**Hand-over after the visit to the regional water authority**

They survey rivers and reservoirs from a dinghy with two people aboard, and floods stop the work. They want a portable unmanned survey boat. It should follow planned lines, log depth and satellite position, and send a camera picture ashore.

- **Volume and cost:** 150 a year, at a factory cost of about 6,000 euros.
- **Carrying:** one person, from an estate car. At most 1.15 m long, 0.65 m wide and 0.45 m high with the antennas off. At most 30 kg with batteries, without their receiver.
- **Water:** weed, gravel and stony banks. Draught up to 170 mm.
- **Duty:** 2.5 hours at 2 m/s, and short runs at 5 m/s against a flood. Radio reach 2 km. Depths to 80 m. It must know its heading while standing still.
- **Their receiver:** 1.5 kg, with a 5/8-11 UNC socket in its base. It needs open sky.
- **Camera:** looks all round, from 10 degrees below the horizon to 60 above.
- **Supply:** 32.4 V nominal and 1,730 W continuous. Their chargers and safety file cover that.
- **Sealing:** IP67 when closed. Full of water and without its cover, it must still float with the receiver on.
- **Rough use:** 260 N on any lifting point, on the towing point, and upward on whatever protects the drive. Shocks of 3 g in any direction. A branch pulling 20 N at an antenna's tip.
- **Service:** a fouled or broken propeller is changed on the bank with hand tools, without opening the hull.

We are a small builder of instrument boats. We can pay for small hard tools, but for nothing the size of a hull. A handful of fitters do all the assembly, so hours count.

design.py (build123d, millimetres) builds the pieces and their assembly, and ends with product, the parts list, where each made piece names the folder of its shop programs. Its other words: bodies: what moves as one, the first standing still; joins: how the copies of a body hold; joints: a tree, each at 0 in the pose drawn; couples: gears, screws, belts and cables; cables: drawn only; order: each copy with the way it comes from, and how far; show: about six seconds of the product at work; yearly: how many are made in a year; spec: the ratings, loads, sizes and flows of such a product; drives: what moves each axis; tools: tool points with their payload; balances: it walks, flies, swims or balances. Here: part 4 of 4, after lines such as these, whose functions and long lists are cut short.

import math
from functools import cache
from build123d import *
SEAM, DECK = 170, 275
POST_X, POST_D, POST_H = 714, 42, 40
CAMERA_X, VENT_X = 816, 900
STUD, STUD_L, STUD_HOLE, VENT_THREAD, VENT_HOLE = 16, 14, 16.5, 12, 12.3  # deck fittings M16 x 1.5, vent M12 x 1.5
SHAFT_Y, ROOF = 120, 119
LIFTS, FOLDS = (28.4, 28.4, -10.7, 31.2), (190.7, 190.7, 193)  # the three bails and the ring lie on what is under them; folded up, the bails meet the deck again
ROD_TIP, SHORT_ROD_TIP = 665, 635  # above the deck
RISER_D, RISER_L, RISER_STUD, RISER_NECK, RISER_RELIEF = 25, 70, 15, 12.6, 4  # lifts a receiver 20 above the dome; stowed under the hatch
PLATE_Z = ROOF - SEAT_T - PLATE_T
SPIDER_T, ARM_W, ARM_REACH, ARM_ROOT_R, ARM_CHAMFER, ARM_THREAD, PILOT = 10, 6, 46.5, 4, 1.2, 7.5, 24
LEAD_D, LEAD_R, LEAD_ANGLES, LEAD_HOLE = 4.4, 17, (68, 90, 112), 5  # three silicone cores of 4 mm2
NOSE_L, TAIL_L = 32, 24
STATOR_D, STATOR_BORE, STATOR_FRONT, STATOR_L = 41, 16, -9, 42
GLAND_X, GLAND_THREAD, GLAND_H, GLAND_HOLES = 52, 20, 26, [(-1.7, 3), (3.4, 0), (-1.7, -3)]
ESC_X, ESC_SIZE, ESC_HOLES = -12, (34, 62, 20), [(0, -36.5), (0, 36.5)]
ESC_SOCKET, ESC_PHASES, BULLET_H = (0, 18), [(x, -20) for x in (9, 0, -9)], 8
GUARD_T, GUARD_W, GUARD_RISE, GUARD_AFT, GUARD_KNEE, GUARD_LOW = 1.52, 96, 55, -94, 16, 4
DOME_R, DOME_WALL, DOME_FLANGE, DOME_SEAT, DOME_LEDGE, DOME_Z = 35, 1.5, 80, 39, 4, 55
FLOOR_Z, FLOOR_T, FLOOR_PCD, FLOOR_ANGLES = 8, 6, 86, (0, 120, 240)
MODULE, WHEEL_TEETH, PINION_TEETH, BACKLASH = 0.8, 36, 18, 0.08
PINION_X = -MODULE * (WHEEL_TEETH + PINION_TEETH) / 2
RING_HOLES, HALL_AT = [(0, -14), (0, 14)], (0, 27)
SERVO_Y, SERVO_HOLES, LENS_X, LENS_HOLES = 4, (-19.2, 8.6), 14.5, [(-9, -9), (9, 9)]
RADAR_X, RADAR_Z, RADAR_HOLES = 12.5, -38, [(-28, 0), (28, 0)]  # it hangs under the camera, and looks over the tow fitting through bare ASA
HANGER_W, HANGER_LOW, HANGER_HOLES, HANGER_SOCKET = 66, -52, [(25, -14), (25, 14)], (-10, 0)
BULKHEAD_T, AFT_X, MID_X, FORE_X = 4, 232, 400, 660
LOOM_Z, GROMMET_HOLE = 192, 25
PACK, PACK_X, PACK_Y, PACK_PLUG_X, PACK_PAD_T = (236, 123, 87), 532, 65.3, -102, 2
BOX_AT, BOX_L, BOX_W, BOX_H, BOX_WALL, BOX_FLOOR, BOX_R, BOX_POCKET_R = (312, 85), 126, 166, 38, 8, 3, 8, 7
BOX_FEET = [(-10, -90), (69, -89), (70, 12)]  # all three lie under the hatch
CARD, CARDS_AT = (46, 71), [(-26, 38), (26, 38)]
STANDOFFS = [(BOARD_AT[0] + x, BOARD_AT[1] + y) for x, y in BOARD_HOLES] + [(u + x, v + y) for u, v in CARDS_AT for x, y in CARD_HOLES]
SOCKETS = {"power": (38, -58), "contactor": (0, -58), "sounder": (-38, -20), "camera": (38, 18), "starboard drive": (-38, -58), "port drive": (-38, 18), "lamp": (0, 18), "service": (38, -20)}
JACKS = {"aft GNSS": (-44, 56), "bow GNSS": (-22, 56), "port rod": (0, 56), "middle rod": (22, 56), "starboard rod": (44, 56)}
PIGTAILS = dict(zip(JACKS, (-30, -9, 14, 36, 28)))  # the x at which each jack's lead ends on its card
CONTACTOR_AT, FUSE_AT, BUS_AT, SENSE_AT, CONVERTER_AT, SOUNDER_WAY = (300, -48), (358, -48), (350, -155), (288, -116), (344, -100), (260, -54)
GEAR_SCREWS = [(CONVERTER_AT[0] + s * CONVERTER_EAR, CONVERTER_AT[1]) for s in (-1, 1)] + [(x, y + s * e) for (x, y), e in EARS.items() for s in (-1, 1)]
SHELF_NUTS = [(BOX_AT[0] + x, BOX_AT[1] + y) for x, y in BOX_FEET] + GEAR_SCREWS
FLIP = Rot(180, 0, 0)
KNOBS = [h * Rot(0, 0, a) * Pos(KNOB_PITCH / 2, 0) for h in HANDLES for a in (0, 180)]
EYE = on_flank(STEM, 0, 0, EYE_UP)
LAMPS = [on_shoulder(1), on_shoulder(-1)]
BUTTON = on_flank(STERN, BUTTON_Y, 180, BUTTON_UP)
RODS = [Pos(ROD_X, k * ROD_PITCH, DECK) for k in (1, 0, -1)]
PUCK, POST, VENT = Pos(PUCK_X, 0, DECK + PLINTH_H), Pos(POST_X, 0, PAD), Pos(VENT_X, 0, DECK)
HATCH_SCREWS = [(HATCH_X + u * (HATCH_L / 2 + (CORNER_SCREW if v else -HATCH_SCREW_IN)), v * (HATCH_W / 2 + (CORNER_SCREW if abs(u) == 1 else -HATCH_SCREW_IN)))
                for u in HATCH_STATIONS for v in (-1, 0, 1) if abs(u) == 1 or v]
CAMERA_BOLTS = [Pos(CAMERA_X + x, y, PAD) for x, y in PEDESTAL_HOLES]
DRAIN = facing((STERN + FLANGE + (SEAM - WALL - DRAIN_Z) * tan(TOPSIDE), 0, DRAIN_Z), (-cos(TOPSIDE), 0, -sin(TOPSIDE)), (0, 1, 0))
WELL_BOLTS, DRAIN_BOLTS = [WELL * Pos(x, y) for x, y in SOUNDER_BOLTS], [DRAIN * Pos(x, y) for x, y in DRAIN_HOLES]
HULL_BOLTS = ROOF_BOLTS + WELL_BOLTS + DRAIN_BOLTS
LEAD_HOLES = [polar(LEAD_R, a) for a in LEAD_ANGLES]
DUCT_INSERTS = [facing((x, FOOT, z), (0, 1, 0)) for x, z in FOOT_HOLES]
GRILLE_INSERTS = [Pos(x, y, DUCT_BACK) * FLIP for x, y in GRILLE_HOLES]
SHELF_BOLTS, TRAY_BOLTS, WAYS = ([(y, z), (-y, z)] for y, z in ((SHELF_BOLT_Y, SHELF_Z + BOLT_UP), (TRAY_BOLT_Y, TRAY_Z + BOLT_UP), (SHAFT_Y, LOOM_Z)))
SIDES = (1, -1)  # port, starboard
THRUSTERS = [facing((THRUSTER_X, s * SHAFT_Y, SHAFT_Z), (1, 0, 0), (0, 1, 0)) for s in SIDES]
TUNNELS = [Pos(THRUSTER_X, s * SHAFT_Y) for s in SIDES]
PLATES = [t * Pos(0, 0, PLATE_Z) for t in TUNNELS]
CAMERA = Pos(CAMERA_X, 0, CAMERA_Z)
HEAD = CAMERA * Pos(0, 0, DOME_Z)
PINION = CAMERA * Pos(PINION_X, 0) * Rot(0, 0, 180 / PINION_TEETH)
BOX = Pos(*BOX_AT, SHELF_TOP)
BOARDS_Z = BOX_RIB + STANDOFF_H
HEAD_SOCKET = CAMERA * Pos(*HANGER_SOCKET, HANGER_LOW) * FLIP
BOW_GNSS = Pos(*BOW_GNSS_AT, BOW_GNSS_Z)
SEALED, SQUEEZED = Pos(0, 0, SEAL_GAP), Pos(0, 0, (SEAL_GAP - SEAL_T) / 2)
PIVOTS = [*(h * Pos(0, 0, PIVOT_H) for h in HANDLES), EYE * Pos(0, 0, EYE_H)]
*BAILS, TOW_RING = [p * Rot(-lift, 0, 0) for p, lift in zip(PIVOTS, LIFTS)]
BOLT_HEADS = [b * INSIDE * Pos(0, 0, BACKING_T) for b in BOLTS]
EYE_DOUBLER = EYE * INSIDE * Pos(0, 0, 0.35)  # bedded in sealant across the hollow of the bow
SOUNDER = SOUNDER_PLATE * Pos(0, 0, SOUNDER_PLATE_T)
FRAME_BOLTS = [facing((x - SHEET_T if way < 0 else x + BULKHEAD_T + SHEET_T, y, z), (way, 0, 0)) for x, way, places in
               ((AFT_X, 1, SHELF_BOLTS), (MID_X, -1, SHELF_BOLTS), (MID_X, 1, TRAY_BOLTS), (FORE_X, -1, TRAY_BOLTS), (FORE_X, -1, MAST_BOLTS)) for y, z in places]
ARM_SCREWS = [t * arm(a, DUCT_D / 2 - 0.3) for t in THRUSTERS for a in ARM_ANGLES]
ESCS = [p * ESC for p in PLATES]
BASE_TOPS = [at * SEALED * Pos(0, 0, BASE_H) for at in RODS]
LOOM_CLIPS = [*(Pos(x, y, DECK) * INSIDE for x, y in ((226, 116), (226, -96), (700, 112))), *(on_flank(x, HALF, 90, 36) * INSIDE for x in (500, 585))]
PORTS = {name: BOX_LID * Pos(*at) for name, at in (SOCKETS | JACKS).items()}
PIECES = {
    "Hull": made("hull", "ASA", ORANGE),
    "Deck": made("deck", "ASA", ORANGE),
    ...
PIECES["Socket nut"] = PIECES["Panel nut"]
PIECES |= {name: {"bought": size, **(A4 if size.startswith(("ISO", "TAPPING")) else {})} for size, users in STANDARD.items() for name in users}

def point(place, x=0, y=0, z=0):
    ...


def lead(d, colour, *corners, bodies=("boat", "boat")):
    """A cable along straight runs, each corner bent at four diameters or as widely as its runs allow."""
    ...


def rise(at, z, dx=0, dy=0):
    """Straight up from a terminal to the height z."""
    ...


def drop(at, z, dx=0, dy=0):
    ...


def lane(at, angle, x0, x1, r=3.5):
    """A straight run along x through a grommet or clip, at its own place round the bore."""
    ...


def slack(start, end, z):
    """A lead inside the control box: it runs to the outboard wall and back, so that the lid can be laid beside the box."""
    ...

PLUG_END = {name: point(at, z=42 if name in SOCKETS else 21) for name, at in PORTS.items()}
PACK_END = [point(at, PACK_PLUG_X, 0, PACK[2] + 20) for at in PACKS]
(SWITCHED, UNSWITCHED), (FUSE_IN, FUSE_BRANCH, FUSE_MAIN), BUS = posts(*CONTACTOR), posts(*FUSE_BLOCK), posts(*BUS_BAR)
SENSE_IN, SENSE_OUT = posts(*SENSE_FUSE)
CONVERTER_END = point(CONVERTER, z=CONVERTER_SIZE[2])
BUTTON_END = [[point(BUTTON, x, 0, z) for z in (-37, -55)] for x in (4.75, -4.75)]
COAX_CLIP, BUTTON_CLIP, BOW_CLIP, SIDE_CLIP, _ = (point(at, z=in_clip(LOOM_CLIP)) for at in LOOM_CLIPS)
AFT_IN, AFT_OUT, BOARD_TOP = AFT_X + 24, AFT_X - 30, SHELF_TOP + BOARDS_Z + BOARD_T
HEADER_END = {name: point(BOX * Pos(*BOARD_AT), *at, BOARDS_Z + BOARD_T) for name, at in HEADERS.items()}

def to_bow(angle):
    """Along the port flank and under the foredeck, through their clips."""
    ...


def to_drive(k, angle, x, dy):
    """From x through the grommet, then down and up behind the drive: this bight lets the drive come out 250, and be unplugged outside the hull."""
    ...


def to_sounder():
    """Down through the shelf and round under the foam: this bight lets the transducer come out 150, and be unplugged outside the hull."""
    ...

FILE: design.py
POWER_CABLES = [
    lead(5, "red", *rise(PACK_END[0], 222, dy=6), *drop(FUSE_IN, 222, dy=3)),
    lead(5, "red", *rise(PACK_END[1], 212, dy=6), *drop(FUSE_IN, 212, dy=-3)),
    lead(5, "black", *rise(PACK_END[0], 232, dy=-6), *drop(BUS[2], 232, dx=-3)),
    lead(5, "black", *rise(PACK_END[1], 212, dy=-6), *drop(BUS[2], 212, dx=3)),
    lead(5, "red", *rise(FUSE_MAIN, 222, 2), *drop(UNSWITCHED, 222)),
    lead(5, "red", *rise(SWITCHED, 230, -1, 4), (AFT_IN + 2, -20, 230), *to_drive(0, 330, AFT_IN + 6, 7)),
    lead(5, "red", *rise(SWITCHED, 222, -3, -3), *to_drive(1, 330, AFT_IN + 10, 7)),
    lead(5, "black", *rise(BUS[0], 186, dy=3), (AFT_IN + 46, -84, 186), (AFT_IN - 3, -76, 186), *to_drive(0, 210, AFT_IN - 3, -7)),
    lead(5, "black", *rise(BUS[0], LOOM_Z, dy=-3), *to_drive(1, 210, AFT_IN + 10, -7)),
    lead(2.5, "red", *rise(FUSE_BRANCH, 244), *lane(BUTTON_CLIP, 180, AFT_IN, AFT_OUT), *BUTTON_END[0][::-1]),
    lead(2.5, "red", *rise(CONVERTER_END, 244, dx=-20), *lane(BUTTON_CLIP, 0, AFT_IN, AFT_OUT), *BUTTON_END[1][::-1]),
    lead(2.5, "black", *rise(CONVERTER_END, 180), *drop(BUS[1], 180)),
    lead(5, "black", *rise(CONVERTER_END, 248, dx=16), *drop(PLUG_END["power"], 248)),
    lead(4, "grey", *rise(PLUG_END["contactor"], 240), (CONTACTOR_AT[0], -10, 240), (CONTACTOR_AT[0], -10, 170), (CONTACTOR_AT[0], CONTACTOR_AT[1] + 21, 170)),
    # The link to the sense fuse is as heavy as the drives' leads; the thin wire begins behind the fuse.
    lead(5, "red", *rise(SWITCHED, 218, 4, -1), *drop(SENSE_IN, 218)),
    lead(2, "red", *rise(PLUG_END["contactor"], 244, -3), *drop(SENSE_OUT, 236)),
    *(lead(LEAD_D, "black", point(t, *hole, STATOR_FRONT), point(t, *hole, SPIDER_T + NOSE_L - 8), point(t, y, hole[1], GLAND_X + x), point(p, GLAND_X + x, y, 58 + x), *drop(point(at, *phase, ESC_SIZE[2] + BULLET_H), PLATE_Z + 58 + x))
      for t, p, at in zip(THRUSTERS, PLATES, ESCS) for hole, (x, y), phase in zip(LEAD_HOLES, GLAND_HOLES, ESC_PHASES)),
]
SIGNAL_CABLES = [
    lead(4, "grey", *rise(PLUG_END["port drive"], 240), (AFT_IN - 4, SHAFT_Y + 3, 240), *to_drive(0, 90, AFT_IN - 4, 0)),
    lead(4, "grey", *rise(PLUG_END["starboard drive"], 242), (AFT_IN + 14, -70, 242), *to_drive(1, 90, AFT_IN, 0)),
    lead(5, "black", *rise(PLUG_END["sounder"], 252), (*SOUNDER_WAY, 252), *to_sounder()),
    *(lead(3, "black", *rise(PLUG_END["lamp"], 238 + 2 * s, dx=2 * s), *to_bow(310 + 40 * s), *[(CAMERA_X - 56, 0, 244)] * (s < 0), point(at, z=-40), point(at * SEALED, z=-STUD_L)) for s, at in zip(SIDES, LAMPS)),
    # The bight between the bow's two blocks of foam lets the camera be lifted out and unplugged.
    lead(6, "black", *rise(PLUG_END["camera"], 250), *to_bow(130), (CAMERA_X - 10, 90, 256), (CAMERA_X - 10, 90, 122), *drop(point(HEAD_SOCKET, z=42), 122)),
    *(lead(2, "black", *(point(CAMERA, *c) for c in way)) for way in
      ([*rise((0, 0, FLOOR_Z - 19), -20), *drop((*HANGER_SOCKET, HANGER_LOW + 8), -34, 3)], [*rise((PINION_X - 21, 0, FLOOR_Z - 17), -24), *drop((*HANGER_SOCKET, HANGER_LOW + 8), -30, -3)],
       [*rise((*HALL_AT, FLOOR_Z - 6), -20), *drop((*HANGER_SOCKET, HANGER_LOW + 8), -30, dy=3)],
       [(RADAR_X, -20, HANGER_LOW - 9), (-36, -20, HANGER_LOW - 9), (-36, -20, -32), *drop((*HANGER_SOCKET, HANGER_LOW + 8), -32, dy=-3)])),
    # The video lead's loop over the yoke pays out as the camera tilts up.
    *(lead(1.2, "black", *(point(CAMERA, *c) for c in way), bodies=("pan", "tilt")) for way in
      ([(0, -1, 16), (0, -1, 26), (16, -8, 26), (16, -8, 36), (4, -8, 36), (4, -8, DOME_Z - 6.1)],
       [(0, 1, 16), (0, 1, 26), (-10, 1, 26), (-10, 11, 26), (LENS_X + 0.8, 11, 26), (LENS_X + 0.8, 4, 36), (LENS_X + 0.8, 4, DOME_Z - 11)])),
    *(lead(2, "grey", *slack(point(PORTS[name], z=-8), HEADER_END[name], BOARD_TOP + 10.5)) for name in SOCKETS),
    *(lead(2, "grey", *rise(point(BOX, u + 8, v - 30, BOARDS_Z + 7), BOARD_TOP + 15), *drop(HEADER_END[name], BOARD_TOP + 15)) for name, (u, v) in zip(("receiver", "modem"), CARDS_AT)),
]
COAX_CABLES = [
    *(lead(3, "black", *rise(PLUG_END[name], z), *lane(COAX_CLIP, angle, AFT_IN - 10, AFT_OUT), *drop(point(at, z=-10), 234))
      for name, at, z, angle in zip(("port rod", "middle rod", "starboard rod"), BASE_TOPS, (240, 244, 248), (0, 270, 180))),
    lead(3, "black", *rise(PLUG_END["aft GNSS"], 252), *lane(COAX_CLIP, 90, AFT_IN - 10, AFT_OUT), *drop(point(PUCK * SEALED, z=-STUD_L), 254)),
    lead(3, "black", *rise(PLUG_END["bow GNSS"], 216), (MID_X - 10, 176, 182), (FORE_X - 40, 176, 182), (FORE_X - 6, 130, 225), *drop(point(BOW_GNSS * SEALED, z=-STUD_L), 225)),
    *(lead(1.8, "black", *rise(at, BOARD_TOP + 12), (at[0], at[1] - 46, BOARD_TOP + 12), (x, at[1] - 46, BOARD_TOP + 12), *drop((x, at[1], BOARD_TOP + 4), BOARD_TOP + 12))
      for name in JACKS for at, x in [(point(PORTS[name], z=-7), BOX_AT[0] + PIGTAILS[name])]),
]


# ======== Order of assembly

UP, DOWN, AHEAD, ASTERN, TO_PORT, TO_STARBOARD = (0, 0, 1), (0, 0, -1), (1, 0, 0), (-1, 0, 0), (0, 1, 0), (0, -1, 0)


def names(name, count, lot=0):
    """So many copies of a piece; lot 1 gives the next so many."""
    return [f"{name}-{lot * count + k + 1}" for k in range(count)]


def put(copies, way=UP, travel=40):
    """One step; the way in is a direction, or the z of a place."""
    return {"put": [copies] if isinstance(copies, str) else copies, "from": list(Plane(way).z_dir if isinstance(way, Location) else way), "travel": travel}


def aside(group, steps, way=UP, travel=100):
    return [{"group": group, "steps": steps}, put("@" + group, way, travel)]


def fitting(at, part, seal, nut):
    return [put(seal, at), put(part, at, 50), put(nut, at * FLIP, 40)]


def drive_steps(k, propeller):
    """A drive is built and tried on the bench, plugged to its leads, and goes into the finished hull from below. Propeller and grille follow from astern, as they do in the field."""
    one, two, three, four = (lambda name, n=n: names(name, n, k) for n in (1, 2, 3, 4))
    rotor = [put(one("Rotor cup")), put(one("Shaft"), ASTERN, 90), put(one("Magnet ring"), AHEAD, 70)]
    motor = [put(one("Bearing tube")), put(one("Shaft bearing outer ring") + one("Shaft bearing inner ring"), AHEAD), put(one("Bush"), ASTERN), put(one("Stator"), ASTERN, 60),
             *aside(f"rotor {k + 1}", rotor, ASTERN), put(one("Shaft nut"), AHEAD), put(one("Spider"), AHEAD), put(three("Lead sleeve"), AHEAD), put(three("Motor screw"), AHEAD),
             put(one("Nose cone"), AHEAD), put(two("Cone sleeve"), AHEAD), put(two("Nose screw"), AHEAD, 50)]
    drive = [put(one("Duct")), put(four("Duct insert")), put(four("Grille insert"), ASTERN), *aside(f"motor {k + 1}", motor, AHEAD, 130), *(put(name, at) for name, at in zip(four("Arm screw"), ARM_SCREWS[4 * k:])),
             put(one("Drive plate")), put(four("Foot screw")), put(one("Gland")), put(one("Speed controller")), put(two("Controller screw")), put(three("Phase plug")), put(one("Drive gasket")), put(one("Drive plug"))]
    tail = (propeller, one("Tail cone"), names("Cone sleeve", 2, k + 2), two("Tail screw"), one("Outlet grille"), four("Grille washer"), four("Grille screw"))
    guard = [put(one("Weed guard")), *(put(cheek, way) for cheek, way in zip(two("Guard cheek"), (TO_PORT, TO_STARBOARD)))]
    return [*aside(f"drive {k + 1}", drive, DOWN, 170), put(four("Drive washer"), DOWN, 130), put(four("Drive screw"), DOWN, 130), *(put(copies, ASTERN, 150) for copies in tail),
            *aside(f"guard {k + 1}", guard, DOWN, 130), put(four("Guard screw"), DOWN, 130)]


def handle_steps(k):
    pivot, heads = Plane(PIVOTS[k]), BOLT_HEADS[2 * k:2 * k + 2]
    handle = [put(f"Bail-{k + 1}"), {"put": [f"Grip-{k + 1}"], "along": f"Bail-{k + 1}"},
              *({"put": [knob], "path": [list(pivot.x_dir * -s * 20), list(pivot.z_dir * 50)]} for knob, s in zip(names("Handle knob", 2, k), SIDES)), put(names("Knob pin", 2, k), heads[0])]
    return [*aside(f"handle {k + 1}", handle, PIVOTS[k], 60), put(f"Backing plate-{k + 1}", heads[0], 20), put(names("Handle screw", 2, k), heads[0], 25)]


def by_hatch(copies, lift, dx, dy):
    """Down through the hatch, along under the deck, and down to its place."""
    return {"put": [copies] if isinstance(copies, str) else copies, "path": [[0, 0, lift], [dx, dy, 0], [0, 0, 130]]}


def bolt_steps(*pairs):
    return [put(names(name, 2, k), FRAME_BOLTS[2 * k] * turn, 20) for k in pairs for name, turn in (("Frame screw", Pos()), ("Frame washer", FLIP), ("Frame nut", FLIP))]


BLIND_NUTS = names("Blind nut", len(HULL_BOLTS + CAMERA_BOLTS))
HULL_NUTS, DECK_NUTS = BLIND_NUTS[:len(HULL_BOLTS)], BLIND_NUTS[len(HULL_BOLTS):]
SEATS = [*names("Drive seat", 2), "Sounder seat-1"]
SOUNDER_STEPS = [put("Sounder plate-1"), *fitting(SOUNDER, "Transducer-1", "Wide seal-3", "Panel nut-4"), put("Sounder seal-1"), put("Sounder plug-2")]
HEAD_STEPS = [put("Cradle-1"), put(["Tilt servo-1", "Tilt servo horn-1"], TO_PORT), put(names("Servo screw", 2), TO_PORT), put("Camera module-1", AHEAD), put(names("Module screw", 2), AHEAD)]
GIMBAL_STEPS = [put("Camera floor-1"), put("Home switch-1", DOWN), put("Home switch nut-1", DOWN),
                put(["Pan bearing outer ring-1", "Pan bearing inner ring-1"]), put("Pan wheel-1"), put(["Slip ring-1", "Slip ring rotor-1"], DOWN), put(names("Slip ring screw", 2), DOWN),
                put(["Pan stepper-1", "Pan stepper shaft-1"], DOWN), put(names("Stepper screw", 2), DOWN), put("Pan pinion-1"), put("Yoke-1"), put(names("Yoke screw", 2), UP, 50), put("Home magnet-1"),
                *aside("head", HEAD_STEPS, UP, 40), put("Tilt pin-1", TO_STARBOARD), put(["Spline screw-1", "Horn screw-1"], TO_PORT)]
HANGER_STEPS = [put("Radar hanger-1"), put("Camera socket-2", DOWN), put("Socket nut-1")]
CAMERA_STEPS = [put("Pedestal-1"), put("Dome-1"), *aside("gimbal", GIMBAL_STEPS, DOWN), put(names("Floor screw", 3), DOWN), *aside("hanger", HANGER_STEPS, DOWN), put(names("Hanger screw", 2), DOWN, 70),
                put("Radar-1", AHEAD), put(names("Radar screw", 2), ASTERN), put("Camera plug-2", DOWN)]
DECK_STEPS = [
    put("Deck-1"), put(names("Hatch nut", len(HATCH_SCREWS)) + DECK_NUTS, DOWN), put("Hatch gasket-1"), *(put(f"Loom clip-{k}", at) for k, at in enumerate(LOOM_CLIPS, 1)),
    put(["Rod doubler-1", "Post doubler-1"], DOWN), put(names("Shoulder foam", 2), DOWN, 110),
    *(step for k, at in enumerate(RODS, 1) for step in fitting(at, f"Antenna base-{k}", f"Stud seal-{k}", f"Stud nut-{k}")),
    put(names("Jack seal", 3)), put(names("Antenna jack", 3)), put(names("Set screw", 3), TO_PORT, 20), put(names("Coax bung", 3), DOWN),
    *fitting(PUCK, "GNSS antenna-1", "Wide seal-1", "Panel nut-1"), *fitting(POST, "Receiver post-1", "Wide seal-2", "Stud nut-4"),
    *(step for k, at in enumerate(LAMPS, 1) for step in fitting(at, f"Lamp-{k}", f"Stud seal-{k + 3}", f"Panel nut-{k + 1}")),
    *fitting(VENT, "Vent-1", "Vent seal-1", "Vent nut-1"), *fitting(BUTTON, "Power button-1", "Button seal-1", "Button nut-1"),
    *(step for k in range(len(BAILS)) for step in handle_steps(k)), put(["Bow eye-1", "Tow ring-1"], EYE), put("Eye doubler-1", EYE_DOUBLER, 20), put("Bow nut-1", EYE_DOUBLER, 20)]
BOX_SOCKETS = [f"{name.capitalize()} socket-1" for name in SOCKETS] + names("Coax jack", len(JACKS))
BOX_STEPS = [put("Control box-1"), put(names("Standoff", 12)), put(["Controller board-1", "RTK receiver-1", "Radio modem-1"]), put(names("Board screw", 12)), put("Box gasket-1"),
             *aside("lid", [put("Box lid-1"), put(BOX_SOCKETS), put("Vent seal-2"), put("Vent-2")]), put(names("Lid screw", 6))]
FRAME_STEPS = [
    put("Shelf-1"), put(names("Shelf nut", len(SHELF_NUTS)), DOWN), put("Shelf grommet-1"), put(["Bus bar-1", "Sense fuse-1"]), put(names("Switchgear screw", len(GEAR_SCREWS))[6:]),
    put("Aft bulkhead-1", ASTERN), *bolt_steps(0), put("Mid bulkhead-1", AHEAD), *bolt_steps(1),
    put("Battery tray-1", AHEAD), *bolt_steps(2), put("Fore bulkhead-1", AHEAD), *bolt_steps(3), put("Antenna bracket-1"), *bolt_steps(4),
    put(names("Loom grommet", len(WAYS)), AHEAD, 20), put("GNSS antenna-2"), put("Panel nut-5", DOWN), put("Bow foam-1", AHEAD, 90), put(["Well foam-1", "Tray foam-1"], DOWN, 130), put("Battery pad-1"), put(names("Pack buffer", 3))]
ORDER = [
    put("Hull-1"), put(HULL_NUTS[:-len(DRAIN_BOLTS)] + names("Flange pin", 2)), put(HULL_NUTS[-len(DRAIN_BOLTS):], DRAIN * FLIP),
    put(SEATS, DOWN, 130),  # each cures on a flat jig plate, pinned to the blind nuts and gauged from the shell's inside; the adhesive makes up what forming has thinned
    *(put(foam, UP, 170) for foam in (*names("Keel foam", 2), "Stern foam-1")),
    *aside("frame", FRAME_STEPS, UP, 170),  # set in fillets of adhesive, from a jig on the flange's two pins
    put([*names("Side foam", 2), *names("Quarter foam", 2), "Peak foam-1"], UP, 150),
    *aside("deck", DECK_STEPS, UP, 150),  # its cables hang ready in their clips; glass beads in the adhesive set the bond line
    {"put": ["Fender-1"], "in_place": "wound"},  # pushed onto the flange round the boat, and spliced at the stern
    # All that follows goes into the closed hull, and comes out the same way for service.
    *drive_steps(0, "Port propeller-1"), *drive_steps(1, "Starboard propeller-1"),
    *aside("sounder", SOUNDER_STEPS, DOWN, 80), put(names("Sounder washer", 4), DOWN), put(names("Sounder screw", 4), DOWN),
    *(put(copies, DRAIN, 60) for copies in ("Stud seal-6", ["Drain socket-1", "Drain plug-1"], names("Drain washer", 2), names("Drain screw", 2))),
    put("Camera gasket-1"), *aside("camera", CAMERA_STEPS, UP, 130), put(names("Pedestal screw", 4), UP, 60),
    {"group": "control box", "steps": BOX_STEPS}, by_hatch("@control box", 60, 70, -78), put(names("Box screw", len(BOX_FEET)), UP, 170),
    by_hatch("Converter-1", 60, 0, 20), by_hatch("Contactor-1", 60, 20, 0), put("Fuse block-1", UP, 170),
    put(names("Switchgear screw", 6), UP, 170),
    by_hatch(names("Coax plug", len(JACKS)), 30, 40, -50), by_hatch([f"{name.capitalize()} {'cap' if name == 'service' else 'plug'}-1" for name in SOCKETS], 30, 40, -20),
    *(by_hatch(pack, 90, -26, -s * PACK_Y / 2) for pack, s in zip(names("Battery pack", 2), SIDES)),
    {"put": names("Strap", 2), "in_place": "threaded"},  # hooked into the lugs and drawn through their buckles
    put(names("Battery plug", 2), UP, 130),
    *aside("hatch", [put("Hatch-1"), put(names("Riser clip", 2), DOWN), put("Receiver riser-1", TO_PORT, 80)], UP, 120), put(names("Hatch washer", len(HATCH_SCREWS))), put(names("Hatch screw", len(HATCH_SCREWS))),
    *(put([f"{rod} ferrule-{k}", f"{rod}-{k}"]) for rod, k in (("Control antenna", 1), ("Mobile antenna", 1), ("Control antenna", 2)))]


# ======== The product


def rotor_body(k, propeller):
    return [propeller, *(f"{name}-{k + 1}" for name in ("Rotor cup", "Magnet ring", "Shaft", "Shaft bearing inner ring", "Shaft nut", "Tail cone")), *names("Tail screw", 2, k), *names("Cone sleeve", 2, k + 2)]


def hinge(name, on, moves, at, axis, **more):
    return {"name": name, "type": "hinge", "on": on, "moves": moves, "at": point(at), "axis": list(axis), **more}


def joined(how, first, seconds):
    return [[first, second, how] for second in seconds]


HANDLE_NAMES = ["port handle", "starboard handle", "stern handle"]

product = {
    "name": "Unmanned survey boat",
    "yearly": 150,
    "pieces": PIECES,
    "bodies": {
        "boat": ["Hull-1"],
        "port rotor": rotor_body(0, "Port propeller-1"),
        "starboard rotor": rotor_body(1, "Starboard propeller-1"),
        "pan": ["Pan wheel-1", "Pan bearing inner ring-1", "Slip ring rotor-1", "Yoke-1", *names("Yoke screw", 2), "Home magnet-1", "Tilt servo horn-1", "Spline screw-1", "Horn screw-1"],
        "pinion": ["Pan pinion-1", "Pan stepper shaft-1"],
        "tilt": ["Cradle-1", "Tilt pin-1", "Tilt servo-1", *names("Servo screw", 2), "Camera module-1", *names("Module screw", 2)],
        **{name: [f"Bail-{k}", f"Grip-{k}"] for k, name in enumerate(HANDLE_NAMES, 1)},
        "tow ring": ["Tow ring-1"],
    },
    "joins": [
        # Methacrylate adhesive between ASA pieces and under the hatch nuts and blind nuts; polyurethane adhesive sealant under metal, nylon, rubber and foam.
        *joined("glue", "Hull-1", ["Deck-1", "Fender-1", "Aft bulkhead-1", "Mid bulkhead-1", "Fore bulkhead-1", *HULL_NUTS, *SEATS, "Drain socket-1",
                                   *names("Side foam", 2), *names("Quarter foam", 2), "Keel foam-1", "Bow foam-1", "Peak foam-1"]),
        *joined("glue", "Deck-1", [*names("Hatch nut", len(HATCH_SCREWS)), *DECK_NUTS, "Hatch gasket-1", *names("Handle knob", 6), *names("Backing plate", 3), "Bow eye-1", "Rod doubler-1", "Post doubler-1",
                                   *names("Shoulder foam", 2), *names("Loom clip", len(LOOM_CLIPS))]),
        ["Power button-1", "Deck-1", "glue"],  # its O-ring is thin for a formed face, so it is bedded in silicone as well
        ["Bow foam-1", "Fore bulkhead-1", "glue"], *joined("glue", "Keel foam-2", ["Keel foam-1", "Stern foam-1"]), ["Well foam-1", "Aft bulkhead-1", "glue"],
        *joined("glue", "Hatch-1", names("Riser clip", 2)), *([clip, "Receiver riser-1", "clamp"] for clip in names("Riser clip", 2)),
        *([f"Knob pin-{k}", f"Handle knob-{k}", "glue"] for k in range(1, len(KNOBS) + 1)),
        *joined("glue", "Battery tray-1", ["Battery pad-1", "Tray foam-1", *names("Pack buffer", 2)]), ["Pack buffer-3", "Battery pad-1", "glue"],
        *([f"Grip-{k}", f"Bail-{k}", "glue"] for k in (1, 2, 3)),
        ["Dome-1", "Pedestal-1", "glue"], ["Home magnet-1", "Yoke-1", "glue"], ["Tilt pin-1", "Cradle-1", "glue"], ["Slip ring rotor-1", "Pan wheel-1", "glue"],
        *([f"{a}-{k}", f"{b}-{k}", "glue"] for k in (1, 2) for a, b in (("Stator", "Bearing tube"), ("Magnet ring", "Rotor cup"), ("Drive gasket", "Drive plate"))),
        *(join for k in (0, 1) for join in joined("glue", f"Spider-{k + 1}", names("Lead sleeve", len(LEAD_HOLES), k))),
        # Plastic-safe thread locker, which also seals, and lets go for service. The other threads in metal have it too, but for lock nuts, plugs, rods and hatch screws
        *([f"Set screw-{k}", f"Antenna base-{k}", "glue"] for k in (1, 2, 3)), *([f"Gland-{k}", f"Drive plate-{k}", "glue"] for k in (1, 2)),
        *joined("glue", "Control box-1", names("Standoff", len(STANDOFFS))), *joined("glue", "Box lid-1", BOX_SOCKETS),
        *(join for k in (0, 1) for screw, count, part in (("Tail screw", 2, "Rotor cup"), ("Motor screw", 3, "Bearing tube"), ("Nose screw", 2, "Spider"), ("Arm screw", 4, "Spider"))
          for join in joined("glue", f"{part}-{k + 1}", names(screw, count, k))),
        ["Panel nut-4", "Transducer-1", "glue"],
        *([f"Panel nut-{k + 1}", f"Lamp-{k}", "glue"] for k in (1, 2)),  # they bear on the curved flank with two corners only, so silicone locks them
        # TIG from outside, in short runs side and side about: all round the feet and corners, stitched between them.
        *(join for k in (0, 1) for join in joined("weld", f"Weed guard-{k + 1}", names("Guard cheek", 2, k))),
        # Bush and shaft are captive between tube, cup and tail cone, and carry no torque. The ball bearings go in with retaining compound; the pinion drives by its flats, under the yoke.
        *([f"{a}-{k}", f"{b}-{k}", "press"] for k in (1, 2) for a, b in (("Bearing tube", "Bush"), ("Shaft", "Rotor cup"), ("Shaft bearing outer ring", "Bearing tube"), ("Shaft", "Shaft bearing inner ring"))),
        ["Pan bearing outer ring-1", "Camera floor-1", "press"], ["Pan wheel-1", "Pan bearing inner ring-1", "press"], ["Pan pinion-1", "Pan stepper shaft-1", "press"],
        *joined("press", "Hull-1", names("Flange pin", 2)),  # the fender covers both their ends
        *joined("press", "Shelf-1", names("Shelf nut", len(SHELF_NUTS))), *([f"Coax bung-{k}", f"Antenna base-{k}", "press"] for k in (1, 2, 3)),
        *(join for k in (0, 1) for join in joined("press", f"Duct-{k + 1}", names("Duct insert", len(DUCT_INSERTS), k) + names("Grille insert", len(GRILLE_INSERTS), k))),  # knurled, and set with heat
        # Plugged in by hand and held by their contacts
        *([f"Battery plug-{k}", f"Battery pack-{k}", "press"] for k in (1, 2)), *(join for k in (0, 1) for join in joined("press", f"Speed controller-{k + 1}", [f"Drive plug-{k + 1}", *names("Phase plug", 3, k)])),
        *joined("tie", "Battery tray-1", names("Strap", 2)),  # drawn tight by their cam buckles
    ],
    "joints": [
        hinge("port propeller", "boat", "port rotor", THRUSTERS[0], AHEAD),
        hinge("starboard propeller", "boat", "starboard rotor", THRUSTERS[1], AHEAD),
        hinge("pan", "boat", "pan", CAMERA, UP),
        hinge("pinion", "boat", "pinion", PINION, UP),
        hinge("tilt", "pan", "tilt", HEAD, TO_STARBOARD, range=[-15, 75]),
        *(hinge(name, "boat", name, at, -Plane(at).x_dir, slack=True, range=[0, fold - lift]) for name, at, lift, fold in zip(HANDLE_NAMES, PIVOTS, LIFTS, FOLDS)),
        hinge("tow ring", "boat", "tow ring", PIVOTS[-1], TO_STARBOARD, slack=True) | {"type": "ball"},
    ],
    "couples": [{"follows": "pinion", "drive": "pan", "ratio": -WHEEL_TEETH / PINION_TEETH, "between": ["Pan pinion-1", "Pan wheel-1"]}],
    "drives": [
        {"joint": "port propeller", "by": ["Stator-1", "Magnet ring-1"], "rated": 1.3, "peak": 1.6, "speed": 5300 * 6},
        {"joint": "starboard propeller", "by": ["Stator-2", "Magnet ring-2"], "rated": 1.3, "peak": 1.6, "speed": 5300 * 6},
        {"joint": "pan", "by": ["Pan stepper-1", "Pan stepper shaft-1"], "rated": 0.04, "peak": 0.06, "speed": 45},
        {"joint": "tilt", "by": ["Tilt servo horn-1", "Tilt servo-1"], "rated": 0.06, "peak": 0.18, "speed": 300},
    ],
    "tools": [{"on": "Receiver post-1", "at": point(POST * SEALED, z=POST_H + RISER_L), "payload_kg": 1.5}],  # the receiver stands on the riser, which screws into the post
    "balances": True,

    # Pre-charge: a relay on the board fills the controllers through 47 ohm and the contactor plug's third core, which also senses them. The contactor closes at 90 %.
    # That core, 0.8 A for a tenth of a second, joins the traction bus through the 1 A sense fuse beside the contactor, which guards its wire, plug, header and track.
    # If they stay charged with it open, the board sends no pulses and reports a welded contactor.
    # 12 V, 3 A: 5 A branch fuse, stern button, converter, power socket. It feeds the board, the contactor's coil, sounder, radar and lamps, so the button cuts the drives and their pulses.
    # 5 V, 2.5 A and 3.3 V, 0.3 A: made on the board, for the receiver and modem cards, the camera, its motors, the processor and the survey's memory.
    # Drive sockets: PWM to each speed controller, which senses its rotor by back-EMF. Contactor and lamp sockets: MOSFET outputs.
    # Camera socket: four MOSFET outputs to the pan stepper, the home switch's input, 12 V and CAN for the radar, and through the slip ring the tilt servo's PWM and the video pair.
    # The lamps' two cables are spliced into one plug
    # Sounder socket: RS-485, each depth timed by the receiver's second pulse. Service socket: USB. Five coaxial cables join the antennas to the two cards.
    "cables": POWER_CABLES + SIGNAL_CABLES + COAX_CABLES,
    "order": ORDER,
    "show": [
        {"light": True, "move": {"port propeller": -720, "starboard propeller": 720, "pan": 60, "tilt": -15}, "seconds": 2, "steady": True},
        {"move": {"port propeller": -1440, "starboard propeller": 360, "pan": -90, "tilt": 60}, "seconds": 2, "steady": True},
        {"move": {"port propeller": -2160, "starboard propeller": 1080, "pan": 180, "tilt": 0}, "seconds": 2, "steady": True},
    ],
    "spec": {"grams": 26500, "size": [None, None, DECK + ROD_TIP], "mates": [["Receiver riser-1", "5/8-11"], ["Receiver post-1", "5/8-11"]], "volts": 32.4, "watts": 1730, "ip": 67,
             "loads": [{"on": f"Bail-{k}", "newtons": 260, "way": list(UP)} for k in (1, 2, 3)] + [{"on": "Bow eye-1", "newtons": 260, "way": list(AHEAD)}]
             + [{"on": f"Weed guard-{k}", "newtons": 260, "way": list(UP), "at": point(t, GUARD_KNEE, 0, GUARD_LOW)} for k, t in enumerate(TUNNELS, 1)]},
}
